Hi, we need our own small servo motor for the diverter and labelling axes in our parcel-sorting halls. We run the halls ourselves and our technicians repair what breaks, so they must be able to change the encoder or a connector on the bench without disturbing bearings or winding. We'd fit about 5,000 a year and want each to cost us no more than 240 euros to build.

It's a brushless servo motor with a built-in encoder and a standard NEMA 23 face: holes on a 47.14 mm square, pilot 38.1 mm across and 1.6 high, plain 6.35 mm shaft. Our pulleys grip 14 mm of shaft beyond the pilot, and the shaft may reach at most 21 mm from the face. It must hold 0.38 N m at stall, give 1.1 N m for 2 s, and deliver 184 W at 4,990 rpm. A belt pulls up to 60 N at the middle of the shaft. The drives exist already: bus up to 340 V DC, 4.28 A rms continuous, 12.8 A rms for 2 s. They want 2,000 lines with index and commutation signals, and a loop that opens when the winding overheats. Our cables end in MIL-DTL-26482 size 14 bayonet plugs, 18-way for feedback and 12-way for power.

The motors sit side by side at 65 mm centres. We have 90 mm behind the face, and 85 mm from the underside to the top of anything that sticks up, our cable plugs not counted. Keep it under 750 g, since some ride on a moving carriage. Each bolts to an aluminium plate of about 250 x 250 x 6 mm, in air up to 40 °C. There's dust and the odd drip on the body. A few axes are oily, so it must be possible to add seals at the shaft and the mounting face later.

**Design reasoning**

**What the belt and the drive ask**

1. **Load cases.** The worst case is 60 N of belt pull about 9 mm ahead of the face, together with 1.1 N m. At 4,990 rpm (523 rad/s), 184 W is 0.35 N m. The drive's current sets the least that the winding must give: 0.38 / 4.28 = 0.089 N m per ampere, with hot magnets.

**Getting an encoder and two connectors into 90 mm**

2. **Order along the shaft.** Front bell, stator, rear bell, encoder, cover. The encoder sits behind the rear bearing, so it comes off without opening the motor.

3. **Connectors on top.** Pointing backwards, they would sit in the cover. The encoder's hub ends 60.5 mm behind the face; with about 5 mm for bending wires, 10.2 mm of receptacle inside and 13.3 mm of shell outside, that makes 89 mm, barely inside the limit, and seventeen leads would hang on the lid that technicians take off. On top, two 28.5 mm flanges at 28.6 mm centres take 57.1 mm of the 57.2 mm width. The motor stays as wide as its face and leaves 7.8 mm to its neighbour.

**Copper, iron and heat**

4. **A star inside a yoke.** A one-piece stator with inward teeth would need a needle to wind it. Here a coil is only about 1.5 mm thick at the tooth's foot, so a 2 mm needle lane would take two thirds of the wire's room between two teeth. Instead, twelve teeth point outward from a thin closed ring. Bobbins are wound on the bench and slid on from outside, and a separate yoke closes the iron. Each stack is 34 sheets of 0.35 mm M270-35A, 12 mm high.

5. **Winding.** Eight poles suit the commutation tracks of the encoder kit. Each tooth carries 40 turns of 0.56 mm wire, and four coils in series make a phase, in star. A ring board joins the coil ends, so nobody splices 24 wires by hand.

6. **Heat decides the potting.** With 36 turns a tooth, 0.38 N m would take all of the drive's 4.28 A; with 40 it takes 4.28 x 36 / 40 = 3.85 A. Two leads measure 1.04 ohm, so copper loses 1.5 x 3.85² x 1.04 = 23 W cold, about 31.5 W hot. With epoxy round the coils I estimate 0.65 K/W to the yoke, and 1.3 K/W from motor to air through the plate. With 7 W more from iron and rotor, the winding reaches 40 + 38.5 x 1.3 + 31.5 x 0.65 = 111 °C. Three thermal switches, one per phase, open at 130 °C. The PET separators between coils don't allow a higher trip.

7. **Holding the star.** It is 0.05 mm larger than its seat on the diameter. The yoke at 180 °C grows about 0.05 mm a side, so the star drops in; cold, it is tight. The price is an estimated 360 MPa in the ring's thin bridges, against 450 MPa yield.

**A rotor that stays centred in 0.3 mm of air**

8. **Rotor.** Eight bought NdFeB arcs are bonded to a sintered core, whose ribs set their pitch. A 0.15 mm stainless cup covers them. Each 2.5 g magnet pulls outward with 0.0025 x 0.0125 x 523² = 8.5 N, so the cup holds them even if the bond fails: about 6 MPa of hoop stress against some 200 MPa yield.

9. **Shaft and bearings.** The 303 shaft has a 9.5 mm step for a later lip seal to run on; a 10 mm bearing bore passes over it. Two 6900 bearings stand 28.4 mm apart. The front one carries 60 x (21.4 + 28.4) / 28.4 = 105 N, about 4% of its usual 2.7 kN rating. At the shaft's root, bending gives 60 x 9.1 / 25.1 = 22 MPa and torsion 1,100 / 50.3 = 22 MPa. The rear bearing is fixed, so the encoder's gap holds. The front one slides, pressed by a wave spring of about 30 N.

10. **Bells.** Bells milled from billet would lose on cost at 10,000 a year. Zinc castings would turn about 0.13 kg of bells into 0.32 kg and break the mass limit. So both are die-cast A380, with register and bearing seat turned in one chucking. The yoke's bore is notched and full of coils, so the bells centre in turned end plates. Four M3 x 35 screws clamp bells and stator together. At only 1 kN each, friction holds 4 x 1,000 x 0.1 x 0.029 = 12 N m against 1.1.

11. **Face.** The screw heads lie 0.3 mm below it. A 25.4 mm recess and a face groove take the later seals.

**An encoder end that technicians can open**

12. **Encoder.** A bought 2,000-line kit costs less than a housed encoder with bearings and a coupling. A 0.4 mm gauge sets its gap, a set screw locks the hub at any angle, and slots trim ±8°.

13. **Housing and cover.** A cast housing would need slides for the ports. A sawn extrusion, 30 mm long, needs only a cheap die and milling. Two inner screws hold and earth it when the cover is off. Foam gaskets are squeezed from 0.8 to 0.5 mm against metal stops.

14. **Leads.** Phase header and trip socket stand out through windows in the rear bell. The leads have slack, so all three plugs can be pulled with the receptacles screwed down. The power receptacle's fourth large pin is earth, wired to the rear bell.

**Making**

- Bells: die-cast A380, turned, drilled and tapped. Cover: die-cast A380, not machined, powder-coated.
- Laminations: progressive dies, which 170,000 of each a year pay for.
- End plates: blanked 5052, bored and drilled.
- Bobbins: moulded PPS-GF40. Preload spacer: moulded PA6-GF30.
- Winding board: FR4. Separators and housing gaskets: cut on steel-rule dies.
- Shaft: turned and ground. Core: sintered, bore ground. Magnet cup: drawn 304.
- Feedback housing: 6063-T6 extrusion, sawn and milled.
- Bought: bearings, magnets, encoder, receptacles, switches, plugs and their sockets, winding wire, tape, resin, spring, circlips, pins, screws, leads, ring terminal, receptacle gaskets.

**Assembly**

1. Bond the rear bearing into the rear bell and fit its circlip.
2. Press the core on the shaft, bond magnets, balance, bond the cup, and press on the front bearing.
3. Press the rotor into the rear bearing, with the inner ring backed; fit the shaft's circlip.
4. Bake both stacks solid by their bonding varnish and slide the wound bobbins on the star. Pin the yoke to an end plate, drop the wound star into the hot yoke, and add the second plate.
5. Add separators, switches and board; solder and pot.
6. Slide the stator over the rotor on guide rods, which keep it off the magnets.
7. Lay spacer and spring in the front bell, then fit it with the tie screws.
8. Fit and phase the encoder, then housing, receptacles, earth, plugs and cover.

For service, take off the cover, pull three plugs and undo the earth screw. Ease the leads aside and undo two screws; the housing then comes off with its receptacles and bares the encoder. A new encoder must be phased again.

**Check against the brief**

- 0.38 N m at stall (the torque; its heat is below), 184 W at 4,990 rpm: expected from the estimates; to be tested.
- 1.1 N m for 2 s: expected from cold. With a warm motor, 36 turns a tooth would give an estimated 1.03 N m, so each bobbin has 40: that gives up to 1.03 x 40 / 36 = 1.14 N m, to be tested because the iron saturates. The 40 only just fit, in neat layers, and end up under the resin, where nobody can change them later, so I won't release the motor before a trial winding. From full heat, 2 s can add 11 x 31.5 x 2 / (49 x 0.385) = 37 K to the 49 g of copper, and twice that in one phase at standstill, past the trip, so peaks need a cooler start, as with most servo motors; the data sheet must state the rest before them.
- Heat in 40 °C air: 111 °C when turning, against a 130 °C trip; to be tested. When 0.38 N m is held for long in the worst position, one phase takes twice its share. With 36 turns a tooth the copper would lose 35 W, that phase would reach 40 + 35 x 1.3 + 2 x 35 x 0.65 = 131 °C, and the loop might open. With 40 it should stay at 40 + 31.5 x 1.3 + 2 x 31.5 x 0.65 = 122 °C. That is only 8 K below the trip, on estimated K/W, so the test must include standstill. The data sheet must give 3.85 A as the continuous current: at the drive's 4.28 A that phase would pass the trip. The 1.3 K/W counts one motor a plate, but at 65 mm centres three would fit on 250 mm: the buyer must say, and if they share, the current must drop.
- 60 N belt pull: met, by the bearing load above and the shaft's root: with a notch factor of about 2, bending alternates at 44 MPa, against roughly 240 MPa fatigue strength for 303.
- NEMA 23 face: met, holes on 47.14 mm, pilot 38.1 x 1.6 mm, shaft 6.35 mm. Shaft: met, 16.1 mm of full diameter beyond the pilot (14 needed), 18.2 mm from the face (21 allowed).
- Space: met, 80.5 mm of 90 behind the face with screw heads, 76 mm of 85 high, 57.2 mm wide at 65 mm centres.
- Mass: estimated 655 g against 750; to be weighed.
- Drive signals and overheat loop: met by the kit and switches. Cable connectors: 18 and 12 ways as asked, but size 14 coupling rings can be about 29.4 mm across and the receptacles stand at 28.6 mm centres. The buyer must confirm the plugs' size, contacts and pin-out; if the rings touch, the housing must grow wider.
- 340 V bus: leads and receptacles are rated 600 V; the winding's insulation needs a high-voltage test.
- Dust and drips: to be tested. The shaft end has only the bearing's shield until a seal is fitted.
- Room for later seals: met, a recess 6.2 mm deep round the 9.5 mm step, and a face groove 2.7 mm wide and 1.3 mm deep.
- Encoder and connectors changed on the bench: met. A burnt winding means a new stator, because it is potted, and the rear bearing is bonded in.
- Star's shrink fit: to be tested; it uses 80% of the sheet's yield. Another 0.0125 mm on the diameter would use the rest, so the punching tolerance must be worked in before release.
- 240 euros: not costed; parts, tooling and labour must be priced first. Cast bells, the extruded housing and the encoder kit serve it.

design.py (build123d, millimetres) builds the pieces and their assembly, and ends with product, the parts list, where each made piece names the folder of its shop programs. Its other words: bodies: what moves as one, the first standing still; joins: how the copies of a body hold; joints: a tree, each at 0 in the pose drawn; flexible: thin and springy; cables: drawn only; order: each copy with the way it comes from, and how far; show: about six seconds of the product at work; stands: false if it is held, hung or bolted down; mounted: what a wall, door or bench holds; in_place: wound, tied or threaded where it sits; carries: the load of its use; yearly: how many are made in a year; spec: the ratings, loads, sizes and flows of such a product; drives: what moves each axis. Part 1 of 2:

FILE: design.py
"""NEMA 23 brushless servo motor: twelve slots, eight poles, optical encoder, two bayonet receptacles.

Round pieces are built about their own z, which lies along the product's x; their x is the product's y, their y points up.
"""
import math

from build123d import *


# ---- Body
SQUARE, CORNER_R = 57.2, 2.5
AXIS_Z = SQUARE / 2
FLUTE, FLUTE_R, LOBE_R = 18.8, 4.5, 1.0
DRAFT, CORE_DRAFT, POCKET_DRAFT = 1, 2.5, 4
FRONT_L, FRONT_EAR, EAR_R, EAR_BLEND = 15.3, 8, 0.8, 0.6
REAR_L, REAR_EAR, JOINT_EDGE = 13.7, 6.3, 0.3
TIE = (24.5, 15.3)
POCKET_W, POCKET_DEPTH = 9, 2.7
M3_CLEAR, M3_CORE = 3.4, 2.5
UNC4, UNC4_PITCH, UNC4_CORE, UNC4_CLEAR = 2.845, 0.635, 2.25, 3.2  # the #4-40 screws of cover and receptacles
UNC2, UNC2_PITCH, UNC2_CORE = 2.184, 0.454, 1.8  # the #2-56 screws of the encoder
COVER_SCREW_L, BUTTON_H, RECEPTACLE_SCREW_L, ENCODER_SCREW_L, EARTH_SCREW_L, HOUSING_SCREW_L = 38.1, 1.5, 6.35, 6.35, 6, 10
LEAD_IN = 0.3

# ---- Mounting face to NEMA 23 (NEMA ICS 16)
MOUNT_PITCH, MOUNT_HOLE, MOUNT_CSK = 47.14, 5.2, 6
PILOT_D, PILOT_H = 38.1, 1.6
PILOT_DISH_D, PILOT_DISH = 32, 0.2
GROOVE_IN, GROOVE_OUT, GROOVE_DEPTH = 41.6, 47, 1.3
RECESS_D, RECESS_FLOOR, RECESS_CHAMFER = 25.4, 4.8, 0.8
SHAFT_D, SHAFT_OUT, SHOULDER_D, SHAFT_ROOT_R = 6.35, 18.2, 9.5, 0.4

# ---- Inside of the bells
REGISTER_D, REGISTER_H, REGISTER_PLAY = 52.6, 1.5, 0.04
CAVITY_R, CAST_R = 25.3, 0.9
FRONT_FLOOR, FRONT_BOSS_END, FRONT_BOSS_ROOT = 4.2, 15.5, 15
BOSS_R, SHAFT_HOLE, SEAT_FLOOR = 13.6, 11, 6.3
PLATFORM_D, PLATFORM_H, REAR_WALL, REAR_BOSS_END, REAR_HOLE, REAR_LIP = 49.9, 1.5, 5, 3.8, 18.5, 2.8
TIE_THREAD, TIE_DRILL = 9, 10.6
DOWEL_D, DOWEL_L, DOWEL_WALL, DOWEL_FIT, DOWEL_CLEAR, DOWEL_DEPTH = 3.5, 24, 0.75, 0.06, 3.8, 5

# ---- Earth point on the side of the rear bell
EARTH_BACK, EARTH_UP, EARTH_SPOT, EARTH_SPOT_DEPTH, EARTH_CSK, EARTH_THREAD, EARTH_DRILL = 3.1, 15, 6.4, 0.3, 3.5, 5, 6.6

# ---- Stator: both stacks come from one strip, are counted to a gauged height within 0.25, and are baked solid by their bonding varnish
STACK_SQUARE, STACK_FLUTE, STACK_LOBE_R = 56.4, 18.3, 1.2
STACK_L, SHEET, SHEETS, PLATE_T = 12, 0.35, 34, 2
SHEET_PITCH = (STACK_L - SHEET) / (SHEETS - 1)  # a sheet and its varnish
TEETH, BORE_D, TOOTH_W, TOOTH_ROOT, SHOE_W, YOKE_IN, TOOTH_TIP = 12, 29, 4.6, 15.3, 5.7, 24, 25.7
BRIDGE = 0.55
TOOTH_FIT, PUNCH_R = 0.025, 0.3  # a shrink fit: the yoke at 180 C has 0.02 of play a side; cold, the bridges bear 360 MPa of their 450 and the bore closes by 0.02 a side
PLATE_LIP_D, PLATE_LIP = 49.8, 0.4  # the tooth tips stop on the end plates' lips
PITCH = 360 / TEETH

# ---- Winding: 40 turns of 0.56 (0.63 over the enamel) a tooth, four coils a phase in series, in star; 1.04 ohm between two leads
# They fill the bobbin, in neat layers. The motor gives 8.9 V/krpm cold and 8.2 hot, 0.38 N m hot at 3.85 A, and 1.1 N m from cold at 11.5 A.
BOBBIN_WALL, SPOOL_R, FLANGE_CROWN, WINDOW_DRAFT = 0.8, 0.5, 0.06, 0.5
TAPE_T = 0.18  # three turns close the bobbin's open sides: a moulded wall there would take a quarter of the wire's room, and hold its heat in
BOBBIN_PLAY, BOBBIN_END_PLAY, BOBBIN_TOP_PLAY, SLOT_GAP, COIL_SETBACK = 0.1, 0.5, 0.1, 0.15, 0.08
BOBBIN_L = YOKE_IN - TOOTH_ROOT - BOBBIN_TOP_PLAY
BOBBIN_FRONT, BOARD_SEAT = 11, 13.6  # from the middle of the stack
WIRE_D, WRAP_D, WRAP_L = 0.56, 2, 1.2
TERMINAL_D, TERMINAL_L, TERMINAL_DEPTH, TERMINAL_FIT, TERMINAL_PITCH = 0.8, 6, 2.2, 0.008, 4.2  # the pin's knurl holds it; the knurl isn't drawn
BLOCK_W, BLOCK_T, BLOCK_START, BLOCK_END = 6.4, 1.8, 9.3, 12.2
POST_W, PEG_W, PEG_H, PEG_PLAY = 4.6, 2, 1.4, 0.1
SEPARATOR_T, SEPARATOR_L, SEPARATOR_IN, SEPARATOR_OUT = 0.25, 18, 15.3, 24.7
SWITCH_L, SWITCH_W, SWITCH_T, SWITCH_R, SWITCH_TEETH = 9, 4, 2.8, 20.9, (7, 11, 3)  # one on a coil of each phase
TRIP_WIRE, TRIP_R, TRIP_LEVEL = 1.2, 20.8, 11.2  # the sleeved leads that join the switches in series
BOARD_IN, BOARD_OUT, BOARD_T, TERMINAL_HOLE, HEADER_HOLE, HEADER_TAIL = 30, 48.4, 1.6, 1.05, 1.3, 0.5
POTTING_FRONT, POTTING_REAR, POTTING_PLAY = 12, 17.3, 0.15  # its ends, from the middle of the stack, and its play in the bells

# ---- The stator's two sockets, which stand out through windows in the rear bell, and their plugs
SOCKET_R, SOCKET_T, SOCKET_H, SOCKET_CORNER, SOCKET_WALL, SOCKET_DEPTH = 21, 4.4, 10, 1.2, 0.8, 5.5
PHASE_ANGLE, PHASE_SOCKET_L, PHASE_PITCH = 45, 13.2, 4.2
TRIP_ANGLE, TRIP_SOCKET_L, TRIP_PITCH = 135, 7, 2.5
PLUG_GRIP, WINDOW_PLAY = 4, 0.4
PHASE_WIRE, SIGNAL_WIRE = 1.5, 0.9

# ---- Rotor
POLES, MAGNET_D, MAGNET_IN, MAGNET_ARC, BOND = 8, 28, 22, 43, 0.05
CORE_D = MAGNET_IN - 2 * BOND
RIB_ROOT, RIB_TIP, RIB_H = 1.4, 0.6, 0.8  # between the magnets' chamfered edges
CORE_BORE, CORE_FIT, CORE_LIP_D, CORE_LIP = 12.5, 0.02, 24, 3.5
COLLAR_D, COLLAR_L, ABUTMENT_D = 15, 2, 13
SLEEVE_T, SLEEVE_R, SLEEVE_HOLE = 0.15, 0.6, 20
BEARING_BORE, BEARING_D, BEARING_W, BEARING_FIT, SEAT_PLAY = 10, 22, 6, 0.004, 0.02  # the shaft's seats are k5
INNER_RING_D, BALL_CIRCLE, BALL_D, BALLS = 13.8, 16, 3.2, 10
SPACER_T, SPACER_IN, SPACER_COLLAR = 1, 14, 0.5
WAVE_IN, WAVE_OUT, WAVE_T, WAVE_TURNS, WAVE_GAP, WAVE_PRESS = 17.6, 21.6, 0.25, 3, 2, 0.1  # 21 to 39 N with the stator 0.9 long or short
CLIP_T, CLIP_GROOVE_W, BORE_GROOVE_D, SHAFT_GROOVE_D = 1, 1.1, 23, 9.6  # grooves to DIN 472 and DIN 471

# ---- Encoder kit and inner earth
ENCODER_D, ENCODER_H, ENCODER_ROOF, ENCODER_CIRCLE, ENCODER_FOOT, ENCODER_SWING = 35, 13.5, 10, 32.5, 2, 8
HUB_COLLAR_D, HUB_SCREW_D, HUB_SCREW_L, HUB_SCREW_Z = 12.3, 2.5, 3, 12.2
HUB_GAUGE, HUB_PLAY = 0.4, 0.4  # the kit's gap gauge, and the room between the hub and the shaft's step
PLUG_W, PLUG_T, PLUG_H, PLUG_DEPTH, PLUG_DOWN, PLUG_PITCH, PLUG_FIT = 19.5, 3.2, 6.5, 3.5, 9.5, 1.25, 0.04
LUG_R, LUG_ANGLE, LUG_T, LUG_REACH, LUG_H, STAR_WASHER_T = 21.3, -45, 0.8, 6, 9, 0.4
LOOP_X, LOOP_R, TRIP_LOOP_X, TRIP_LOOP_R = 67, 5.5, 57.5, 3.2  # slack, so that the plugs go in and out with the receptacles screwed down

# ---- Feedback housing and cover
HOUSING_L, HOUSING_H, HOUSING_EDGE = 30, 62, 0.5
SCREW_BOSS, SCREW_BOSS_R, SCREW_BOSS_L = (6, -20.3), 3.1, 5.7  # two screws hold and earth the housing when the cover is off
HOUSING_IN, HOUSING_BOSS_R, HOUSING_FILLET, PORT_D, PORT_DEPTH = 47, 4.4, 1.2, 20.6, 13.8
COVER_T, COVER_R, COVER_PITCH = 3, 1.5, 49
COVER_RIB_L, COVER_RIB_T, COVER_RIB_H, COVER_RIB_PLAY, LAND_D = 30, 1.6, 1.6, 0.4, 5.6
GASKET_T, GASKET_SET = 0.8, 0.5  # sponge: with the sheet 0.1 thin and the gap 0.1 wide it is still squeezed
GASKET_IN, GASKET_BOSS_R, GASKET_HOLE = 50.4, 4.7, LAND_D + 0.2

# ---- Receptacles to MIL-DTL-26482, shell size 14
FLANGE, FLANGE_T, FLANGE_R, FLANGE_PITCH, FLANGE_HOLE = 28.5, 1.6, 2.8, 23, 3.05
SHELL_D, SHELL_IN, SHELL_H, SHELL_FLOOR = 22.2, 19.2, 13.3, 4.5
BARREL_D, BARREL_L, INSERT_D, SOCKET_D, CUP_L = 20.2, 7.6, 17.4, 16.4, 2.6
SIGNAL_CONTACT, POWER_CONTACT, CONTACT_COLLAR, INSERT_BEAD = 1.6, 2.4, 0.3, 0.6
STUD_D, STUD_OUT, STUD_DOWN = 2, 1.3, 2.5
KEYWAYS = ((180, 3.2), (285, 1.8), (320, 1.8), (55, 1.8), (90, 1.8))
RECEPTACLE_Y, PAD_T, PAD_SET = SQUARE / 4, 0.8, 0.7
PIN_TOP, FLANGE_THREAD, FLANGE_DRILL = 11.7, 5.1, 6.1
SOCKETS = [(x, 3.3 * (k - (n - 1) / 2)) for x, n in ((-6.6, 2), (-2.9, 4), (0, 5), (2.9, 4), (5.7, 3)) for k in range(n)]
PIN_ROW = 4.6
POWER_PINS = [(0, PIN_ROW), (-4.2, 0), (0, -PIN_ROW), (4.2, 0)]  # U, V, W, earth
SPARE_PINS = [(side * x, y) for x, y in ((4.5, PIN_ROW), (4.5, -PIN_ROW), (1.4, 0), (7, 0)) for side in (1, -1)]

# ---- Stations along the shaft, from the mounting face
STACK_X = FRONT_L + PLATE_T
STACK_MID = STACK_X + STACK_L / 2
REAR_X = STACK_X + STACK_L + PLATE_T
JOINT_X = REAR_X + REAR_L
ENCODER_X = JOINT_X + PLATFORM_H
HOUSING_X = JOINT_X + GASKET_SET
COVER_X = HOUSING_X + HOUSING_L + GASKET_SET
RECEPTACLE_X, RECEPTACLE_Z = HOUSING_X + HOUSING_L / 2, HOUSING_H + PAD_SET
FRONT_BEARING_X = SEAT_FLOOR + SPACER_T + WAVE_GAP
REAR_BEARING_X = ENCODER_X - REAR_LIP - BEARING_W
COLLAR_X = STACK_X + STACK_L + CORE_LIP
BOARD_X = STACK_MID + BOARD_SEAT
SOCKET_X = BOARD_X + BOARD_T
TAIL_X = ENCODER_X - HUB_PLAY
SHAFT_END = ENCODER_X + ENCODER_H

UP = (Align.CENTER, Align.CENTER, Align.MIN)
DOWN = (Align.CENTER, Align.CENTER, Align.MAX)


def tan(angle):
    return math.tan(math.radians(angle))


def polar(r, angle):
    return (r * math.cos(math.radians(angle)), r * math.sin(math.radians(angle)))


def turned(point, angle):
    c, s = polar(1, angle)
    return (point[0] * c - point[1] * s, point[0] * s + point[1] * c)


def corners(pitch):
    return [turned((pitch / 2, pitch / 2), 90 * k) for k in range(4)]


TIES = [turned(TIE, 90 * k) for k in range(4)]
DOWELS = [turned((TIE[0], -TIE[1]), 180 * k) for k in range(2)]
ENCODER_HOLES = [(ENCODER_CIRCLE / 2, 0), (-ENCODER_CIRCLE / 2, 0)]
LUG_HOLE = polar(LUG_R, LUG_ANGLE)
HOUSING_SCREWS = [turned(SCREW_BOSS, 180 * k) for k in range(2)]
SOCKET_PLACES = ((PHASE_ANGLE, PHASE_SOCKET_L), (TRIP_ANGLE, TRIP_SOCKET_L))
PHASE_PINS = [turned((SOCKET_R, PHASE_PITCH * k), PHASE_ANGLE) for k in (-1, 0, 1)]  # U, V, W
TRIP_PINS = [turned((SOCKET_R, TRIP_PITCH * k / 2), TRIP_ANGLE) for k in (1, -1)]
TERMINALS = [(side * TERMINAL_PITCH / 2, BLOCK_T / 2) for side in (1, -1)]  # a coil's start and finish, across and along its tooth
TEETH_PLACES = [Plane((*polar(TOOTH_ROOT, PITCH * k), 0), x_dir=(*polar(1, PITCH * k + 90), 0), z_dir=(*polar(1, PITCH * k), 0)).location for k in range(TEETH)]


# ---------------------------------------------------------------- sketches that several pieces share
def section(points, rounded=(), radius=0.0):
    """Half of a round piece's section, (r, z), ready to revolve about z."""
    with BuildSketch(Plane.XZ) as sketch:
        Polygon(*points, align=None)
        if rounded:
            fillet([sketch.vertices().sort_by_distance((*points[k], 0))[0] for k in rounded], radius)
    return sketch.sketch


def outline(points):
    """A face through (x, y) or (x, y, corner radius)."""
    with BuildSketch() as sketch:
        Polygon(*[p[:2] for p in points], align=None)
        for radius in {p[2] for p in points if len(p) > 2}:
            fillet([sketch.vertices().sort_by_distance((*p[:2], 0))[0] for p in points if p[2:] == (radius,)], radius)
    return sketch.sketch


def fluted_points(square, flute, lobe_r):
    """The body's square with a flute in each corner, for the key of the mounting screws."""
    quarter = [(square / 2, flute, lobe_r), (flute, flute, FLUTE_R), (flute, square / 2, lobe_r)]
    return [(*turned(p, 90 * k), p[2]) for k in range(4) for p in quarter]


STACK_POINTS = fluted_points(STACK_SQUARE, STACK_FLUTE, STACK_LOBE_R)


def star_points():
    shoe = [(TOOTH_ROOT, SHOE_W / 2, PUNCH_R), (TOOTH_ROOT, TOOTH_W / 2), (YOKE_IN + TOOTH_FIT, TOOTH_W / 2)]
    tooth = [(p[0], -p[1], *p[2:]) for p in shoe] + [(TOOTH_TIP + TOOTH_FIT, 0, PUNCH_R)] + shoe[::-1] + [(*polar(BORE_D / 2 + BRIDGE, PITCH / 2), PUNCH_R)]
    return [(*turned(p, PITCH * k), *p[2:]) for k in range(TEETH) for p in tooth]


def yoke_bore_points():
    seat = [(YOKE_IN, -TOOTH_W / 2), (TOOTH_TIP, 0, PUNCH_R), (YOKE_IN, TOOTH_W / 2), (YOKE_IN, YOKE_IN * tan(PITCH / 2), PUNCH_R)]
    return [(*turned(p, PITCH * k), *p[2:]) for k in range(TEETH) for p in seat]


def window_points(width, boss_r):
    """A square opening that leaves a boss round each cover screw."""
    half, inset = width / 2, COVER_PITCH / 2 - boss_r
    quarter = [(half, inset, HOUSING_FILLET), (inset, inset, 2), (inset, half, HOUSING_FILLET)]
    return [(*turned(p, 90 * k), p[2]) for k in range(4) for p in quarter]


def housing_window_points():
    """The housing's opening, with a rib for a screw on its lower and its upper wall."""
    left, right, root, top = SCREW_BOSS[0] - SCREW_BOSS_R, SCREW_BOSS[0] + SCREW_BOSS_R, -HOUSING_IN / 2, SCREW_BOSS[1] + SCREW_BOSS_R
    lower = [(left, root, HOUSING_FILLET), (left, top, 3), (right, top, 3), (right, root, HOUSING_FILLET)]
    points = window_points(HOUSING_IN, HOUSING_BOSS_R)
    return [*points[:3], *[(-x, -y, r) for x, y, r in lower], *points[3:9], *lower, *points[9:]]


def housing_points():
    half, top = SQUARE / 2, HOUSING_H - AXIS_Z
    return [(half, -half, CORNER_R), (half, top, HOUSING_EDGE), (-half, top, HOUSING_EDGE), (-half, -half, CORNER_R)]


def arc_slot(width, r, span):
    """A slot round the motor's axis."""
    with BuildSketch() as sketch:
        with BuildLine():
            arc = CenterArc((0, 0), r, span[0], span[1] - span[0])
        SlotArc(arc, width)
    return sketch.sketch


def drilled(d, depth, thread=None, thread_depth=0):
    """What a drill leaves from z = 0 downward, tapped at its mouth if a thread is given."""
    mouth = [(thread / 2, 0), (thread / 2, -thread_depth), (d / 2, -thread_depth)] if thread else [(d / 2, 0)]
    with BuildPart() as hole:
        revolve(section([(0, 0), *mouth, (d / 2, -depth), (0, -depth - d / 2 * tan(20))]), Axis.Z)
    return hole.part


# ---------------------------------------------------------------- bells
def rear_bell_body(length):
    """The outside of the rear bell with its draft, from the ears' outer face at z = 0."""
    with BuildPart() as body:
        with BuildSketch():
            RectangleRounded(SQUARE, SQUARE, CORNER_R)
        extrude(amount=REAR_EAR, taper=DRAFT)
        extrude(outline(fluted_points(SQUARE, FLUTE, LOBE_R)), amount=length, dir=(0, 0, 1), taper=DRAFT)
    return body.part


def front_bell_body(length):
    """The outside of the front bell with its draft, from the mounting face; its flutes blend into the ears."""
    def on_flute_rim(p):
        return max(abs(p.X), abs(p.Y)) > SQUARE / 2 - 1.5 and FRONT_EAR - 0.01 < p.Z < length - 0.01

    with BuildPart() as flute:
        with BuildSketch(Plane.XY.offset(length)):
            corner = FLUTE - length * tan(DRAFT)
            with Locations((corner, corner)):
                RectangleRounded(20, 20, FLUTE_R + length * tan(DRAFT), align=Align.MIN)
        extrude(amount=FRONT_EAR - length, taper=DRAFT)
        fillet(flute.edges().group_by(Axis.Z)[0], EAR_BLEND)
    with BuildPart() as body:
        with BuildSketch():
            RectangleRounded(SQUARE, SQUARE, CORNER_R)
        extrude(amount=length, taper=DRAFT)
        with PolarLocations(0, 4):
            add(flute.part, mode=Mode.SUBTRACT)
        fillet([e for e in body.edges() if all(on_flute_rim(e @ t) for t in (0.1, 0.5, 0.9))], EAR_R)
    return body.part


def cavity_section(mouth, floor, boss_end, boss_root):
    """The cast room for the end turns, round the bearing boss."""
    wall = CAVITY_R - abs(mouth - floor) * tan(CORE_DRAFT)
    return section([(0, mouth), (0, boss_end), (BOSS_R, boss_end), (boss_root, floor), (wall, floor), (CAVITY_R, mouth)], (2, 3, 4), CAST_R)


def screw_pocket():
    """The sunk seat of a tie screw's head, open to the side, from its floor to above the face."""
    with BuildPart() as pocket:
        with BuildSketch(Plane.XY.offset(-1)):
            with Locations((TIE[0] + 5, TIE[1])):
                SlotCenterToCenter(10, POCKET_W + 2 * tan(POCKET_DRAFT))
        extrude(amount=POCKET_DEPTH + 1, taper=POCKET_DRAFT)
    return pocket.part


def face_groove_section():
    """The cast groove for an O-ring round the pilot."""
    lean = GROOVE_DEPTH * tan(POCKET_DRAFT)
    return section([(GROOVE_IN / 2, -1), (GROOVE_IN / 2, 0), (GROOVE_IN / 2 + lean, GROOVE_DEPTH), (GROOVE_OUT / 2 - lean, GROOVE_DEPTH), (GROOVE_OUT / 2, 0), (GROOVE_OUT / 2, -1)])


def make_front_bell():
    register, seat, end = (REGISTER_D - REGISTER_PLAY) / 2, (BEARING_D + SEAT_PLAY) / 2, FRONT_L + REGISTER_H
    dish = PILOT_DISH - PILOT_H
    with BuildPart() as bell:
        add(front_bell_body(FRONT_L))
        # pilot and stator register
        revolve(section([(0, 0), (0, -PILOT_H), (PILOT_D / 2 - LEAD_IN, -PILOT_H), (PILOT_D / 2, LEAD_IN - PILOT_H), (PILOT_D / 2, 0)]), Axis.Z)
        revolve(section([(0, FRONT_L), (register, FRONT_L), (register, end - LEAD_IN), (register - LEAD_IN, end), (0, end)]), Axis.Z)
        revolve(cavity_section(end, FRONT_FLOOR, FRONT_BOSS_END, FRONT_BOSS_ROOT), Axis.Z, mode=Mode.SUBTRACT)
        revolve(face_groove_section(), Axis.Z, mode=Mode.SUBTRACT)
        # seal recess, shaft hole and bearing seat
        revolve(section([(0, -PILOT_H), (PILOT_DISH_D / 2 + 1, -PILOT_H), (PILOT_DISH_D / 2, dish), (RECESS_D / 2 + RECESS_CHAMFER, dish), (RECESS_D / 2, dish + RECESS_CHAMFER),
                         (RECESS_D / 2, RECESS_FLOOR), (SHAFT_HOLE / 2, RECESS_FLOOR), (SHAFT_HOLE / 2, SEAT_FLOOR), (seat, SEAT_FLOOR),
                         (seat, FRONT_BOSS_END - 0.5), (seat + 0.5, FRONT_BOSS_END), (0, FRONT_BOSS_END)]), Axis.Z, mode=Mode.SUBTRACT)
        with PolarLocations(0, 4):
            add(screw_pocket(), mode=Mode.SUBTRACT)
        with Locations(*TIES):
            Hole(M3_CLEAR / 2)
        with Locations(-Plane.XY), Locations(*corners(MOUNT_PITCH)):
            CounterSinkHole(MOUNT_HOLE / 2, MOUNT_CSK / 2, FRONT_EAR, 90)
        with Locations(*[(*p, FRONT_L) for p in DOWELS]):
            add(drilled(DOWEL_CLEAR, DOWEL_DEPTH), mode=Mode.SUBTRACT)
    return bell.part


def rear_cavity_section():
    floor = REAR_L + PLATFORM_H - REAR_WALL
    return cavity_section(-REGISTER_H, floor, REAR_BOSS_END, BOSS_R + (floor - REAR_BOSS_END) * tan(CORE_DRAFT))


def make_rear_bell():
    register, seat, top = (REGISTER_D - REGISTER_PLAY) / 2, (BEARING_D + SEAT_PLAY) / 2, REAR_L + PLATFORM_H
    bearing, groove = REAR_BEARING_X - REAR_X, BORE_GROOVE_D / 2
    side = Plane((EARTH_SPOT_DEPTH - SQUARE / 2, EARTH_UP, REAR_L - EARTH_BACK), z_dir=(-1, 0, 0))
    with BuildPart() as bell:
        with Locations(Location((0, 0, REAR_L), (180, 0, 0))):
            add(rear_bell_body(REAR_L))
        chamfer(bell.edges().group_by(Axis.Z)[-1], JOINT_EDGE)
        # stator register, and the encoder's platform, which also centres the housing
        revolve(section([(0, 0), (0, -REGISTER_H), (register - LEAD_IN, -REGISTER_H), (register, LEAD_IN - REGISTER_H), (register, 0)]), Axis.Z)
        revolve(section([(0, REAR_L), (PLATFORM_D / 2, REAR_L), (PLATFORM_D / 2, top - LEAD_IN), (PLATFORM_D / 2 - LEAD_IN, top), (0, top)]), Axis.Z)
        revolve(rear_cavity_section(), Axis.Z, mode=Mode.SUBTRACT)
        # bearing seat with its circlip groove
        revolve(section([(0, REAR_BOSS_END), (seat + 0.5, REAR_BOSS_END), (seat, REAR_BOSS_END + 0.5), (seat, bearing - CLIP_GROOVE_W), (groove, bearing - CLIP_GROOVE_W),
                         (groove, bearing), (seat, bearing), (seat, top - REAR_LIP), (REAR_HOLE / 2, top - REAR_LIP), (REAR_HOLE / 2, top), (0, top)]), Axis.Z, mode=Mode.SUBTRACT)
        with Locations(-Plane.XY), Locations(*[(x, -y) for x, y in TIES]):
            add(drilled(M3_CORE, TIE_DRILL, 3, TIE_THREAD), mode=Mode.SUBTRACT)
        with Locations(-Plane.XY), Locations(*[(x, -y) for x, y in DOWELS]):
            add(drilled(DOWEL_CLEAR, DOWEL_DEPTH), mode=Mode.SUBTRACT)
        with Locations(*[(*p, top) for p in corners(COVER_PITCH)]):
            Hole(UNC4 / 2, REAR_EAR + PLATFORM_H)
        with Locations(*[(*p, top) for p in (LUG_HOLE, *HOUSING_SCREWS)]):
            Hole(1.5, REAR_WALL)
        with Locations(*[(*p, top) for p in ENCODER_HOLES]):
            Hole(UNC2 / 2, REAR_WALL)
        with BuildSketch(Plane.XY.offset(top)):  # windows for the stator's sockets
            for angle, length in SOCKET_PLACES:
                with PolarLocations(SOCKET_R, 1, angle):
                    RectangleRounded(SOCKET_T + 2 * WINDOW_PLAY, length + 2 * WINDOW_PLAY, 1.5)
        extrude(amount=-REAR_WALL, mode=Mode.SUBTRACT)
        # outer earth point
        with Locations(side):
            Cylinder(EARTH_SPOT / 2, 1, align=UP, mode=Mode.SUBTRACT)
            add(drilled(M3_CORE, EARTH_DRILL, 3, EARTH_THREAD), mode=Mode.SUBTRACT)
            Cone(0, EARTH_CSK / 2, EARTH_CSK / 2, align=DOWN, mode=Mode.SUBTRACT)
    return bell.part


# ---------------------------------------------------------------- stator
def make_yoke_lamination():
    with BuildPart() as lamination:
        with BuildSketch():
            add(outline(STACK_POINTS))
            add(outline(yoke_bore_points()), mode=Mode.SUBTRACT)
        extrude(amount=SHEET)
        with Locations(*TIES):
            Hole(M3_CLEAR / 2)
        with Locations(*DOWELS):
            Hole(DOWEL_D / 2)
    return lamination.part


def make_star_lamination():
    with BuildPart() as lamination:
        extrude(outline(star_points()), amount=SHEET, dir=(0, 0, 1))
        Hole(BORE_D / 2)
    return lamination.part


PLATE_HOLES = [(x, side * y) for x, y in TIES for side in (1, -1)]


def make_end_plate():
    """The lip at z = 0 faces the stack. Eight like holes take the screws and the pins whichever way round it lies."""
    with BuildPart() as plate:
        extrude(outline(STACK_POINTS), amount=PLATE_T, dir=(0, 0, 1))
        with Locations((0, 0, PLATE_T)):
            CounterBoreHole(PLATE_LIP_D / 2, REGISTER_D / 2, PLATE_T - PLATE_LIP)
        with Locations(*PLATE_HOLES):
            Hole(DOWEL_D / 2)
    return plate.part


WINDOW = (TOOTH_W + 2 * BOBBIN_PLAY, STACK_L + 2 * BOBBIN_END_PLAY)
SPOOL = (WINDOW[0], WINDOW[1] + 2 * BOBBIN_WALL)
TAPED = (SPOOL[0] + 2 * TAPE_T, SPOOL[1] + 2 * TAPE_T)
SPOOL_TOP = BOBBIN_L - BOBBIN_WALL
COIL_LOW, COIL_HIGH = BOBBIN_WALL + FLANGE_CROWN, SPOOL_TOP - FLANGE_CROWN


def slot_half_width(z):
    """How far a bobbin may reach to the side, z above the tooth's root."""
    return (TOOTH_ROOT + z) * tan(PITCH / 2) - SLOT_GAP


def coil_build(z):
    """How thick the wire may lie on the tape."""
    return slot_half_width(z) - COIL_SETBACK - TAPED[0] / 2


def make_bobbin():
    """Two flanges, joined by a wall at each end of the tooth; z runs out along the tooth, y along the shaft.
    The inner flange ends in a block for the two terminals, the outer one in a post and peg for the board."""
    foot, inner, outer = slot_half_width(0), slot_half_width(BOBBIN_WALL), slot_half_width(SPOOL_TOP)
    with BuildPart() as bobbin:
        with BuildSketch(Plane.XZ.offset(-BOBBIN_FRONT)):
            Polygon((-foot, 0), (foot, 0), (inner, BOBBIN_WALL), (0, COIL_LOW), (-inner, BOBBIN_WALL), align=None)
            Polygon((-outer, SPOOL_TOP), (0, COIL_HIGH), (outer, SPOOL_TOP), (outer, BOBBIN_L), (-outer, BOBBIN_L), align=None)
        extrude(amount=2 * BOBBIN_FRONT)
        fillet([e for e in bobbin.edges().filter_by(Axis.Z) if abs(e.center().X) > 1], 3)
        with BuildSketch():  # the window is widest where the tooth enters
            Rectangle(*WINDOW)
        extrude(amount=BOBBIN_L, taper=WINDOW_DRAFT, mode=Mode.SUBTRACT)
        with BuildSketch(Plane.XY.offset(BOBBIN_WALL)):
            RectangleRounded(*SPOOL, SPOOL_R)
            Rectangle(2 * SPOOL[0], WINDOW[1], mode=Mode.SUBTRACT)
        extrude(amount=SPOOL_TOP - BOBBIN_WALL)
        with Locations((0, (BLOCK_START + BLOCK_END) / 2)):
            Box(BLOCK_W, BLOCK_END - BLOCK_START, BLOCK_T, align=UP)
        with Locations(*[Plane((x, BLOCK_END, z), z_dir=(0, 1, 0)) for x, z in TERMINALS]):
            Hole((TERMINAL_D - TERMINAL_FIT) / 2, TERMINAL_DEPTH)
        with BuildSketch(Plane.XY.offset(SPOOL_TOP)):
            tip = BOARD_SEAT + PEG_H
            half = [(POST_W / 2, SPOOL[1] / 2), (POST_W / 2, BOARD_SEAT), (PEG_W / 2, BOARD_SEAT), (PEG_W / 2, tip - LEAD_IN), (PEG_W / 2 - LEAD_IN, tip)]
            Polygon(*half, *[(-x, y) for x, y in half[::-1]], align=None)
        extrude(amount=BOBBIN_WALL)
    return bobbin.part


def make_spool_tape():
    """It is cut 1 wider than the spool on each side, and its edges turn up the flanges; they aren't drawn"""
    with BuildPart() as tape:
        with BuildSketch(Plane.XY.offset(COIL_LOW)):
            RectangleRounded(*TAPED, SPOOL_R + TAPE_T)
            RectangleRounded(*SPOOL, SPOOL_R, mode=Mode.SUBTRACT)
        extrude(amount=COIL_HIGH - COIL_LOW)
    return tape.part


def winding_room(low, high):
    """The outside of a coil between two heights on its tooth."""
    with BuildPart() as room:
        for z in (low, high):
            with BuildSketch(Plane.XY.offset(z)):
                RectangleRounded(TAPED[0] + 2 * coil_build(z), TAPED[1] + 2 * coil_build(z), SPOOL_R + TAPE_T + coil_build(z))
        loft(ruled=True)
    return room.part


def coil_ends():
    """Start and finish, each led past the block and wrapped round its terminal."""
    with BuildPart() as ends:
        with BuildSketch(Plane.XZ.offset(-BLOCK_END)):
            with Locations(*TERMINALS):
                Circle(WRAP_D / 2)
        extrude(amount=-WRAP_L)
        with BuildSketch(Plane.XZ.offset(-TAPED[1] / 2 - WIRE_D)):
            with Locations(*[(x, z + WRAP_D / 2 + 0.4 * WIRE_D) for x, z in TERMINALS]):
                Circle(WIRE_D / 2)
        extrude(amount=TAPED[1] / 2 + 2 * WIRE_D - BLOCK_END - WRAP_L)
    return ends.part


def make_coil():
    with BuildPart() as coil:
        add(winding_room(COIL_LOW, COIL_HIGH))
        with BuildSketch():
            RectangleRounded(*TAPED, SPOOL_R + TAPE_T)
        extrude(amount=BOBBIN_L, mode=Mode.SUBTRACT)
        add(coil_ends())
        with Locations(*[Plane((x, BLOCK_END + WRAP_L, z), z_dir=(0, 1, 0)) for x, z in TERMINALS]):
            Hole(TERMINAL_D / 2, WRAP_L)
    return coil.part


TERMINAL_PLACES = [tooth * Location((x, BLOCK_END - TERMINAL_DEPTH, z), (-90, 0, 0)) for tooth in TEETH_PLACES for x, z in TERMINALS]


def make_terminal_pin():
    with BuildPart() as pin:
        Cylinder(TERMINAL_D / 2, TERMINAL_L, align=UP)
        chamfer(pin.edges().filter_by(GeomType.CIRCLE), 0.25)
    return pin.part


SEPARATOR_W = SEPARATOR_OUT - SEPARATOR_IN
SEPARATOR_PLACES = [Rot(0, 0, PITCH * (k + 0.5)) * Location((SEPARATOR_IN + SEPARATOR_W / 2, SEPARATOR_T / 2, 0), (90, 0, 0)) for k in range(TEETH)]


def make_phase_separator():
    with BuildPart() as separator:
        with BuildSketch():
            RectangleRounded(SEPARATOR_W, SEPARATOR_L, 1)
        extrude(amount=SEPARATOR_T)
    return separator.part


def terminal_holes(k):
    return [turned((TOOTH_ROOT + z, x), PITCH * k) for x, z in TERMINALS]


NOTCH_R, NOTCH_W, NOTCH_CORNER = TOOTH_ROOT + SPOOL_TOP - 0.35, PEG_W + 2 * PEG_PLAY, 0.5


def board_outline():
    with BuildSketch() as sketch:
        Circle(BOARD_OUT / 2)
        Circle(BOARD_IN / 2, mode=Mode.SUBTRACT)
        with PolarLocations(NOTCH_R, TEETH):
            RectangleRounded(3, NOTCH_W, NOTCH_CORNER, align=(Align.MIN, Align.CENTER), mode=Mode.SUBTRACT)
    return sketch.sketch


def make_winding_board():
    """It lies on the bobbins' posts, and their pegs centre it by the notches in its rim."""
    with BuildPart() as board:
        extrude(board_outline(), amount=BOARD_T)
        with Locations(*[p for k in range(TEETH) for p in terminal_holes(k)]):
            Hole(TERMINAL_HOLE / 2)
        with Locations(*PHASE_PINS, *TRIP_PINS):
            Hole(HEADER_HOLE / 2)
    return board.part


SWITCH_Z = SWITCH_R - TOOTH_ROOT
SWITCH_PLACES = [TEETH_PLACES[k] * Location((0, TAPED[1] / 2 + coil_build(SWITCH_Z), SWITCH_Z), (-90 - PITCH / 2, 0, 0)) for k in SWITCH_TEETH]


def make_thermal_switch():
    """In its sleeve; a lead leaves each end."""
    with BuildPart() as switch:
        Box(SWITCH_L, SWITCH_W, SWITCH_T, align=UP)
        fillet(switch.edges().filter_by(Axis.X), 0.6)
    return switch.part


def socket_outline(length, inset=0.0):
    with BuildSketch() as sketch:
        RectangleRounded(SOCKET_T - 2 * inset, length - 2 * inset, SOCKET_CORNER - inset)
    return sketch.sketch


def shroud(length):
    """A socket's housing, with a slot in its outer wall for the plug's key."""
    with BuildPart() as housing:
        extrude(socket_outline(length), amount=SOCKET_H)
        with BuildSketch(Plane.XY.offset(SOCKET_H)):
            add(socket_outline(length, SOCKET_WALL))
        extrude(amount=-SOCKET_DEPTH, mode=Mode.SUBTRACT)
        with Locations((SOCKET_T / 2, 0, SOCKET_H)):
            Box(2 * SOCKET_WALL + 0.2, 1.6, 1.5, align=DOWN, mode=Mode.SUBTRACT)
    return housing.part


def make_phase_header():
    with BuildPart() as header:
        add(shroud(PHASE_SOCKET_L))
        with GridLocations(0, PHASE_PITCH, 1, 3):
            Cylinder(0.5, BOARD_T + HEADER_TAIL, align=DOWN)
    return header.part


def make_trip_socket():
    with BuildPart() as socket:
        add(shroud(TRIP_SOCKET_L))
    return socket.part


def keyed_plug(length):
    """z = 0 lies on its socket's rim."""
    with BuildPart() as plug:
        extrude(socket_outline(length, SOCKET_WALL - PLUG_FIT / 2), amount=0.2 - SOCKET_DEPTH)
        chamfer(plug.edges().group_by(Axis.Z)[0], LEAD_IN)
        extrude(socket_outline(length), amount=PLUG_GRIP)
        with Locations((SOCKET_T / 2, 0)):
            Box(2 * SOCKET_WALL, 1.4, 1.3, align=(Align.MAX, Align.CENTER, Align.MAX))
    return plug.part


def make_phase_plug():
    return keyed_plug(PHASE_SOCKET_L)


def make_trip_plug():
    return keyed_plug(TRIP_SOCKET_L)


def potting(side, reach, buried=()):
    """The resin on one end of the stack, round the end turns; z = 0 is the middle of the stack."""
    face, lip, mouth = STACK_L / 2, STACK_L / 2 + PLATE_LIP, CAVITY_R - POTTING_PLAY
    points = [(BORE_D / 2, face), (PLATE_LIP_D / 2, face), (PLATE_LIP_D / 2, lip), (mouth, lip), (mouth - (reach - lip) * tan(CORE_DRAFT), reach), (BORE_D / 2, reach)]
    separator = make_phase_separator()
    with BuildPart() as pole:
        add([make_bobbin(), winding_room(BOBBIN_WALL, SPOOL_TOP), coil_ends()])
        with Locations(*[Plane((x, BLOCK_END - TERMINAL_DEPTH, z), z_dir=(0, 1, 0)) for x, z in TERMINALS]):
            Cylinder(TERMINAL_D / 2, TERMINAL_L, align=UP)
    with BuildPart() as resin:
        revolve(section([(r, side * z) for r, z in points], (4, 5), 0.6), Axis.Z)
        add([*[place * pole.part for place in TEETH_PLACES], *[place * separator for place in SEPARATOR_PLACES], *buried], mode=Mode.SUBTRACT)
    return resin.part


def make_front_potting():
    return potting(-1, POTTING_FRONT)


def make_rear_potting():
    """It also buries the switches with their leads, the board with every solder joint, and the feet of both sockets."""
    switch = make_thermal_switch()
    with BuildPart() as board:
        extrude(Plane.XY.offset(BOARD_SEAT) * board_outline(), amount=BOARD_T)
        with BuildSketch(Plane.XY.offset(BOARD_SEAT + BOARD_T)):
            for angle, length in SOCKET_PLACES:
                with PolarLocations(SOCKET_R, 1, angle):
                    add(socket_outline(length))
        extrude(amount=SOCKET_H)
        for pins, level in ((PHASE_PINS, BOARD_SEAT - HEADER_TAIL), (TRIP_PINS, TRIP_LEVEL)):
            with Locations(*[(*p, level) for p in pins]):
                Cylinder(HEADER_HOLE / 2, BOARD_SEAT - level, align=UP)
    leads = Location((0, 0, TRIP_LEVEL)) * Solid.make_torus(TRIP_R, TRIP_WIRE / 2)
    return potting(1, POTTING_REAR, [board.part, leads, *[place * switch for place in SWITCH_PLACES]])


# ---------------------------------------------------------------- rotor
def shaft_profile():
    """(r, z) from the output end to the encoder's end; z = 0 at the mounting face. The last step stays clear of the code wheel's hub."""
    end, shoulder, seat, core, collar = SHAFT_D / 2, SHOULDER_D / 2, (BEARING_BORE + BEARING_FIT) / 2, (CORE_BORE + CORE_FIT) / 2, COLLAR_D / 2
    front, clip = FRONT_BEARING_X + BEARING_W, REAR_BEARING_X + BEARING_W
    return [(end - 0.5, -SHAFT_OUT), (end, 0.5 - SHAFT_OUT), (end, 0), (shoulder - 0.6, 0), (shoulder, 0.6),
            (shoulder, FRONT_BEARING_X - 1), (seat, FRONT_BEARING_X - 0.3), (seat, front), (core - 0.2, front), (core, front + 0.6), (core, COLLAR_X),
            (collar, COLLAR_X), (collar, COLLAR_X + COLLAR_L), (ABUTMENT_D / 2, COLLAR_X + COLLAR_L + 1), (ABUTMENT_D / 2, REAR_BEARING_X), (seat, REAR_BEARING_X),
            (seat, clip), (SHAFT_GROOVE_D / 2, clip), (SHAFT_GROOVE_D / 2, clip + CLIP_GROOVE_W), (seat, clip + CLIP_GROOVE_W),
            (seat, ENCODER_X - 1), (seat - LEAD_IN, TAIL_X), (end, TAIL_X), (end, SHAFT_END - 0.5), (end - 0.5, SHAFT_END)]


def make_shaft():
    with BuildPart() as shaft:
        revolve(section([(0, -SHAFT_OUT), *shaft_profile(), (0, SHAFT_END)], (3,), SHAFT_ROOT_R), Axis.Z)
    return shaft.part


def ribs(play=0.0):
    """The ribs between the poles; the first magnet begins at 0 degrees."""
    root, lean = CORE_D / 2 - RIB_H, (RIB_ROOT - RIB_TIP) / 2
    half = [(root, RIB_ROOT / 2 + lean + play), (CORE_D / 2 + RIB_H, RIB_TIP / 2 + play)]
    if play:  # a magnet's chamfer runs on to its side
        half.append((CORE_D / 2 + RIB_H * RIB_ROOT / (RIB_ROOT - RIB_TIP), play))
    with BuildSketch() as sketch:
        with PolarLocations(0, POLES, (MAGNET_ARC - 360 / POLES) / 2):
            Polygon(*[(r, -t) for r, t in half], *half[::-1], align=None)
    return sketch.sketch


def core_outline():
    with BuildSketch() as sketch:
        Circle(CORE_D / 2)
        add(ribs())
    return sketch.sketch


def make_rotor_core():
    """The ribs set the pole pitch within 0.3 degrees. The flange stops the magnets, and its rear face is the land that is drilled for balance."""
    with BuildPart() as core:
        extrude(core_outline(), amount=STACK_L)
        with Locations((0, 0, STACK_L)):
            Cylinder(CORE_LIP_D / 2, CORE_LIP, align=UP)
        with Locations((0, 0, STACK_L + CORE_LIP)):
            CounterSinkHole(CORE_BORE / 2, CORE_BORE / 2 + LEAD_IN, None, 90)
    return core.part


def make_magnet():
    inner, outer = MAGNET_IN / 2, MAGNET_D / 2
    with BuildPart() as magnet:
        revolve(section([(inner, 0), (outer - 0.4, 0), (outer, 0.4), (outer, STACK_L), (inner + LEAD_IN, STACK_L), (inner, STACK_L - LEAD_IN)]), Axis.Z, MAGNET_ARC)
        extrude(ribs(BOND), amount=STACK_L, dir=(0, 0, 1), mode=Mode.SUBTRACT)
    return magnet.part


def make_rotor_sleeve():
    inside = MAGNET_D / 2 + BOND
    with BuildPart() as sleeve:
        with Locations((0, 0, -SLEEVE_T)):
            Cylinder(inside + SLEEVE_T, STACK_L + SLEEVE_T, align=UP)
        fillet(sleeve.edges().sort_by(Axis.Z)[0], SLEEVE_R + SLEEVE_T)
        revolve(section([(0, 0), (inside, 0), (inside, STACK_L), (0, STACK_L)], (1,), SLEEVE_R), Axis.Z, mode=Mode.SUBTRACT)
        Hole(SLEEVE_HOLE / 2)
    return sleeve.part


def make_inner_ring():
    with BuildPart() as ring:
        Cylinder(INNER_RING_D / 2, BEARING_W, align=UP)
        with Locations((0, 0, BEARING_W / 2)):
            Torus(BALL_CIRCLE / 2, BALL_D / 2 + 0.02, mode=Mode.SUBTRACT)
        Hole(BEARING_BORE / 2)
        chamfer(ring.edges().filter_by(GeomType.CIRCLE).sort_by(SortBy.RADIUS)[:2], LEAD_IN)
    return ring.part


def make_outer_ring():
    """With its two shields and its balls."""
    outer, lip, race = BEARING_D / 2, INNER_RING_D / 2 + 0.25, 9.1
    half = [(outer, LEAD_IN), (outer - LEAD_IN, 0), (race + 0.3, 0), (race + 0.3, 0.3), (lip, 0.3), (lip, 0.7), (race, 0.7)]
    with BuildPart() as ring:
        revolve(section(half + [(r, BEARING_W - z) for r, z in half[::-1]]), Axis.Z)
        with Locations((0, 0, BEARING_W / 2)), PolarLocations(BALL_CIRCLE / 2, BALLS, 15):
            Sphere(BALL_D / 2, rotation=(0, 0, 90))
    return ring.part


def make_preload_spacer():
    with BuildPart() as spacer:
        Cylinder(BEARING_D / 2 - 0.2, SPACER_T, align=UP)
        Cylinder(WAVE_IN / 2 - 0.15, SPACER_T + SPACER_COLLAR, align=UP)
        Hole(SPACER_IN / 2)
    return spacer.part


def make_wave_washer():
    """Three turns of three waves, crest on crest, drawn a little into the spacer and the outer ring, which they press apart."""
    height = WAVE_GAP + 2 * WAVE_PRESS
    lift = (height - WAVE_T / 5) / WAVE_TURNS
    swing = (height - (WAVE_TURNS - 1) * lift - WAVE_T) / 2
    with BuildPart() as turn:
        for start in (0, 180):
            rims = [Edge.make_spline([(*polar(d / 2, a), swing * (1 - math.cos(math.radians(3 * a)))) for a in range(start, start + 181, 10)],
                                     [(*polar(1, start + 90), 0), (*polar(1, start + 270), 0)]) for d in (WAVE_IN - 1, WAVE_OUT + 1)]
            add(Solid.extrude(Face.make_surface_from_curves(*rims), (0, 0, WAVE_T)))
    with BuildPart() as washer:
        for k in range(WAVE_TURNS):
            edge = 0.05 * (k % 2)  # the middle turn lies a little inside the others
            with BuildPart(mode=Mode.PRIVATE) as ring:
                with Locations(Location((0, 0, lift * k), (0, 0, 60 * k))):
                    add(turn.part)
                Cylinder(WAVE_OUT / 2 - edge, 4 * height, mode=Mode.INTERSECT)
                Hole(WAVE_IN / 2 + edge)
            add(ring.part)
    return washer.part

def make_bore_circlip():
    with BuildPart() as clip:
        with BuildSketch():
            Circle(BORE_GROOVE_D / 2)
            with Locations((0.6, 0)):
                Circle(9.6, mode=Mode.SUBTRACT)
            with PolarLocations(9.1, 2, -24, 96):
                Circle(1.9)
                Circle(0.9, mode=Mode.SUBTRACT)
            with Locations((10, 0)):
                Rectangle(6, 3.6, mode=Mode.SUBTRACT)
        extrude(amount=CLIP_T)
    return clip.part


def make_shaft_circlip():
    with BuildPart() as clip:
        with BuildSketch():
            with Locations((-0.4, 0)):
                Circle(6.2)
            with PolarLocations(6.5, 2, -18, 72):
                Circle(1.5)
                Circle(0.6, mode=Mode.SUBTRACT)
            Circle(SHAFT_GROOVE_D / 2, mode=Mode.SUBTRACT)
            with Locations((6, 0)):
                Rectangle(6, 1.2, mode=Mode.SUBTRACT)
        extrude(amount=CLIP_T)
    return clip.part


# ---------------------------------------------------------------- encoder and earth
def make_encoder_body():
    """Its two feet have slots, in which its commutation tracks are trimmed to the back EMF once the hub is set."""
    spans = [(a - ENCODER_SWING, a + ENCODER_SWING) for a in (0, 180)]
    with BuildPart() as body:
        Cylinder(ENCODER_D / 2, ENCODER_ROOF, align=UP)
        fillet(body.edges().sort_by(Axis.Z)[-1], 1)
        with Locations((0, -PLUG_DOWN - 0.4)):  # the plug's socket
            Box(PLUG_W + 2, PLUG_T + 2.8, ENCODER_H, align=UP)
        Cylinder(REAR_HOLE / 2 - 0.05, 0.7, align=DOWN)
        for span in spans:
            with BuildSketch():
                add(arc_slot(6.4, ENCODER_CIRCLE / 2, span))
            extrude(amount=ENCODER_FOOT)
            for z, width in ((ENCODER_FOOT, 5), (0, 2.4)):
                with BuildSketch(Plane.XY.offset(z)):
                    add(arc_slot(width, ENCODER_CIRCLE / 2, span))
                extrude(amount=ENCODER_H, mode=Mode.SUBTRACT)
        with Locations((0, 0, 1.5)):
            Cylinder(13, 7.5, align=UP, mode=Mode.SUBTRACT)
        Hole(5.7)
        with Locations((0, -PLUG_DOWN, ENCODER_H)):
            Box(PLUG_W - PLUG_FIT, PLUG_T - PLUG_FIT, PLUG_DEPTH, align=DOWN, mode=Mode.SUBTRACT)
            with Locations((-5, -PLUG_T / 2)):
                Box(2.2, 1.8, PLUG_DEPTH, align=DOWN, mode=Mode.SUBTRACT)
    return body.part


def make_encoder_board():
    with BuildPart() as board:
        with Locations((0, 0, 8)):
            Cylinder(13, 1, align=UP)
        Hole(6)
        with Locations((0, 10, 8)):  # the optical reader
            Box(6, 4, 2.2, align=DOWN)
    return board.part


def make_code_wheel():
    """The kit's forked gauge, laid between the hub's collar and the body, sets the reader's gap. The hub is turned on it to any angle, and locked there."""
    slip, collar, under, top = SHAFT_D / 2 + 0.005, HUB_COLLAR_D / 2, ENCODER_ROOF + HUB_GAUGE, ENCODER_H + 0.5
    with BuildPart() as wheel:
        revolve(section([(slip, LEAD_IN), (slip + LEAD_IN, 0), (5, 0), (5, 5), (12.3, 5), (12.3, 5.3), (5, 5.3), (5, under), (collar, under), (collar, top), (slip, top)]), Axis.Z)
        with Locations(Plane((0, collar, HUB_SCREW_Z), z_dir=(0, 1, 0))):
            Hole(HUB_SCREW_D / 2, collar)
    return wheel.part


def make_encoder_plug():
    with BuildPart() as plug:
        Box(PLUG_W, PLUG_T, PLUG_H, align=UP)
        with Locations((-5, -PLUG_T / 2)):  # key
            Box(2, 1.6, PLUG_H, align=UP)
    return plug.part


def make_earth_terminal():
    with BuildPart() as lug:
        with BuildSketch():
            Circle(2.8)
            with Locations((0, LUG_REACH / 2)):
                Rectangle(3, LUG_REACH)
        extrude(amount=LUG_T)
        with Locations((0, LUG_REACH)):
            Cylinder(1.5, LUG_H, align=UP)
        with Locations((0, LUG_REACH, LUG_H)):
            Hole(PHASE_WIRE / 2 + 0.05, 5)
        Hole(1.6)
    return lug.part


def make_star_washer():
    with BuildPart() as washer:
        with BuildSketch():
            Circle(3)
            Circle(1.6, mode=Mode.SUBTRACT)
            with PolarLocations(3, 8):
                Rectangle(1.4, 0.8, mode=Mode.SUBTRACT)
        extrude(amount=STAR_WASHER_T)
    return washer.part


# ---------------------------------------------------------------- feedback housing, cover and receptacles
PORTS = [(y, HOUSING_L / 2) for y in (-RECEPTACLE_Y, RECEPTACLE_Y)]
FLANGE_HOLES = [(y + a, z + b) for y, z in PORTS for a, b in corners(FLANGE_PITCH)]
HOUSING_SEAT_D, HOUSING_SEAT = PLATFORM_D + 0.1, PLATFORM_H - GASKET_SET


def make_feedback_housing():
    """The floor of its seat bears on the rear bell's platform, and so sets the squeeze of the gasket."""
    top = HOUSING_H - AXIS_Z
    with BuildPart() as housing:
        with BuildSketch():
            add(outline(housing_points()))
            add(outline(housing_window_points()), mode=Mode.SUBTRACT)
        extrude(amount=HOUSING_L)
        with BuildSketch(Plane.XY.offset(SCREW_BOSS_L)):  # the ribs are cut back to bosses
            add(outline(window_points(HOUSING_IN, HOUSING_BOSS_R)))
        extrude(amount=HOUSING_L, mode=Mode.SUBTRACT)
        with Locations(*HOUSING_SCREWS):
            Hole(M3_CLEAR / 2)
        with BuildSketch(Plane.YZ):  # the top's front and rear edges are broken
            Polygon((top, 0), (top, HOUSING_EDGE), (top - HOUSING_EDGE, 0), align=None)
            Polygon((top, HOUSING_L), (top - HOUSING_EDGE, HOUSING_L), (top, HOUSING_L - HOUSING_EDGE), align=None)
        extrude(amount=SQUARE, both=True, mode=Mode.SUBTRACT)
        with Locations(*corners(COVER_PITCH)):
            Hole(UNC4_CLEAR / 2)
        Cylinder(HOUSING_SEAT_D / 2, HOUSING_SEAT, align=UP, mode=Mode.SUBTRACT)
        with Locations(*[Plane((y, top, z), z_dir=(0, 1, 0)) for y, z in PORTS]):
            CounterSinkHole(PORT_D / 2, PORT_D / 2 + LEAD_IN, PORT_DEPTH, 90)
        with Locations(*[Plane((y, top, z), z_dir=(0, 1, 0)) for y, z in FLANGE_HOLES]):
            add(drilled(UNC4_CORE, FLANGE_DRILL, UNC4, FLANGE_THREAD), mode=Mode.SUBTRACT)
    return housing.part


def make_housing_gasket():
    with BuildPart() as gasket:
        with BuildSketch():
            RectangleRounded(SQUARE, SQUARE, CORNER_R)
            add(outline(window_points(GASKET_IN, GASKET_BOSS_R)), mode=Mode.SUBTRACT)
        extrude(amount=GASKET_T)
        with Locations(*corners(COVER_PITCH)):
            Hole(GASKET_HOLE / 2)
    return gasket.part


def make_cover():
    with BuildPart() as cover:
        with BuildSketch():
            RectangleRounded(SQUARE, SQUARE, CORNER_R)
        extrude(amount=COVER_T, taper=2 * DRAFT)
        fillet(cover.edges().group_by(Axis.Z)[-1], COVER_R)
        with BuildSketch(-Plane.XY):  # ribs that locate it in the housing
            with PolarLocations((HOUSING_IN - COVER_RIB_T) / 2 - COVER_RIB_PLAY, 4):
                RectangleRounded(COVER_RIB_T, COVER_RIB_L, 0.6)
        extrude(amount=COVER_RIB_H, taper=8)
        with Locations(*[(*p, -GASKET_SET) for p in corners(COVER_PITCH)]):  # bare lands, which set the gasket's squeeze and earth the cover
            Cylinder(LAND_D / 2, GASKET_SET, align=UP)
            Cone(UNC4_CLEAR / 2 + COVER_T * tan(POCKET_DRAFT), UNC4_CLEAR / 2, COVER_T + GASKET_SET, align=UP, mode=Mode.SUBTRACT)
    return cover.part


def make_receptacle_shell():
    with BuildPart() as shell:
        with BuildSketch():
            RectangleRounded(FLANGE, FLANGE, FLANGE_R)
        extrude(amount=FLANGE_T)
        Cylinder(SHELL_D / 2, SHELL_H, align=UP)
        rims = shell.edges().filter_by(GeomType.CIRCLE).filter_by(lambda e: abs(e.radius - SHELL_D / 2) < 0.01).sort_by(Axis.Z)
        fillet(rims[0], 0.8)
        chamfer(shell.edges().group_by(Axis.Z)[-1], 0.25)
        Cylinder(BARREL_D / 2, BARREL_L, align=DOWN)
        with Locations((0, 0, SHELL_H)):
            CounterBoreHole(INSERT_D / 2, SHELL_IN / 2, SHELL_H - SHELL_FLOOR)
        with BuildSketch(Plane.XY.offset(SHELL_FLOOR)):
            for angle, width in KEYWAYS:
                with PolarLocations(SHELL_IN / 2 - 0.3, 1, angle):
                    Rectangle(2, width)
        extrude(amount=SHELL_H, mode=Mode.SUBTRACT)
        with Locations(*STUDS):
            add(make_bayonet_stud(), mode=Mode.SUBTRACT)
        Cylinder(INSERT_D / 2 + INSERT_BEAD, 2, align=DOWN, mode=Mode.SUBTRACT)
        with Locations(*corners(FLANGE_PITCH)):
            Hole(FLANGE_HOLE / 2)
    return shell.part


STUDS = [Plane((*polar(SHELL_IN / 2 - 0.15, a), SHELL_H - STUD_DOWN), z_dir=(*polar(1, a), 0)).location for a in (0, 120, 240)]


def make_bayonet_stud():
    with BuildPart() as stud:
        Cone(STUD_D / 2 + 0.5, STUD_D / 2, 0.7, align=UP)
        Cylinder(STUD_D / 2, (SHELL_D - SHELL_IN) / 2 + 0.15 + STUD_OUT, align=UP)
        chamfer(stud.edges().sort_by(Axis.Z)[-1], 0.2)
    return stud.part


def contact_seat(body_d):
    """The room of one contact in its insert, with a groove for its collar."""
    with BuildPart() as seat:
        Cylinder(body_d / 2, 4 * SHELL_H)
        Cylinder(body_d / 2 + CONTACT_COLLAR, 1, align=DOWN)
    return seat.part


def make_socket_insert():
    with BuildPart() as insert:
        with Locations((0, 0, -BARREL_L)):
            Cylinder(INSERT_D / 2, BARREL_L + SHELL_FLOOR, align=UP)
        Cylinder(INSERT_D / 2 + INSERT_BEAD, 2, align=DOWN)
        Cylinder(SOCKET_D / 2, SHELL_H - 0.2, align=UP)
        chamfer(insert.edges().group_by(Axis.Z)[-1], 0.3)
        with Locations(*SOCKETS):
            add(contact_seat(SIGNAL_CONTACT), mode=Mode.SUBTRACT)
    return insert.part


def make_pin_insert():
    with BuildPart() as insert:
        with Locations((0, 0, -BARREL_L)):
            Cylinder(INSERT_D / 2, BARREL_L + SHELL_FLOOR, align=UP)
        Cylinder(INSERT_D / 2 + INSERT_BEAD, 2, align=DOWN)
        with Locations(*POWER_PINS):
            add(contact_seat(POWER_CONTACT), mode=Mode.SUBTRACT)
        with Locations(*SPARE_PINS):
            add(contact_seat(SIGNAL_CONTACT), mode=Mode.SUBTRACT)
    return insert.part


def contact(body_d, pin_d, cup_d):
    """A gilded contact with a solder cup below the insert; without a pin it is a socket."""
    bottom = -BARREL_L - CUP_L
    top = SHELL_FLOOR if pin_d else SHELL_H - 2
    with BuildPart() as part:
        with Locations((0, 0, bottom)):
            Cylinder(body_d / 2, top - bottom, align=UP)
            Cylinder(cup_d / 2, 2.2, align=UP, mode=Mode.SUBTRACT)
        Cylinder(body_d / 2 + CONTACT_COLLAR, 1, align=DOWN)
        if pin_d:
            Cylinder(pin_d / 2, PIN_TOP, align=UP)
            fillet(part.edges().group_by(Axis.Z)[-1], 0.45 * pin_d)
        else:
            with Locations((0, 0, top)):
                Hole(0.52, 6)
    return part.part


def make_socket_contact():
    return contact(SIGNAL_CONTACT, 0, 1.1)


def make_power_pin():
    return contact(POWER_CONTACT, 1.6, 1.8)


def make_spare_pin():
    return contact(SIGNAL_CONTACT, 1, 1.1)


def make_receptacle_gasket():
    with BuildPart() as gasket:
        with BuildSketch():
            RectangleRounded(FLANGE, FLANGE, FLANGE_R)
        extrude(amount=PAD_T)
        Hole(PORT_D / 2)
        with Locations(*corners(FLANGE_PITCH)):
            Hole(FLANGE_HOLE / 2)
    return gasket.part
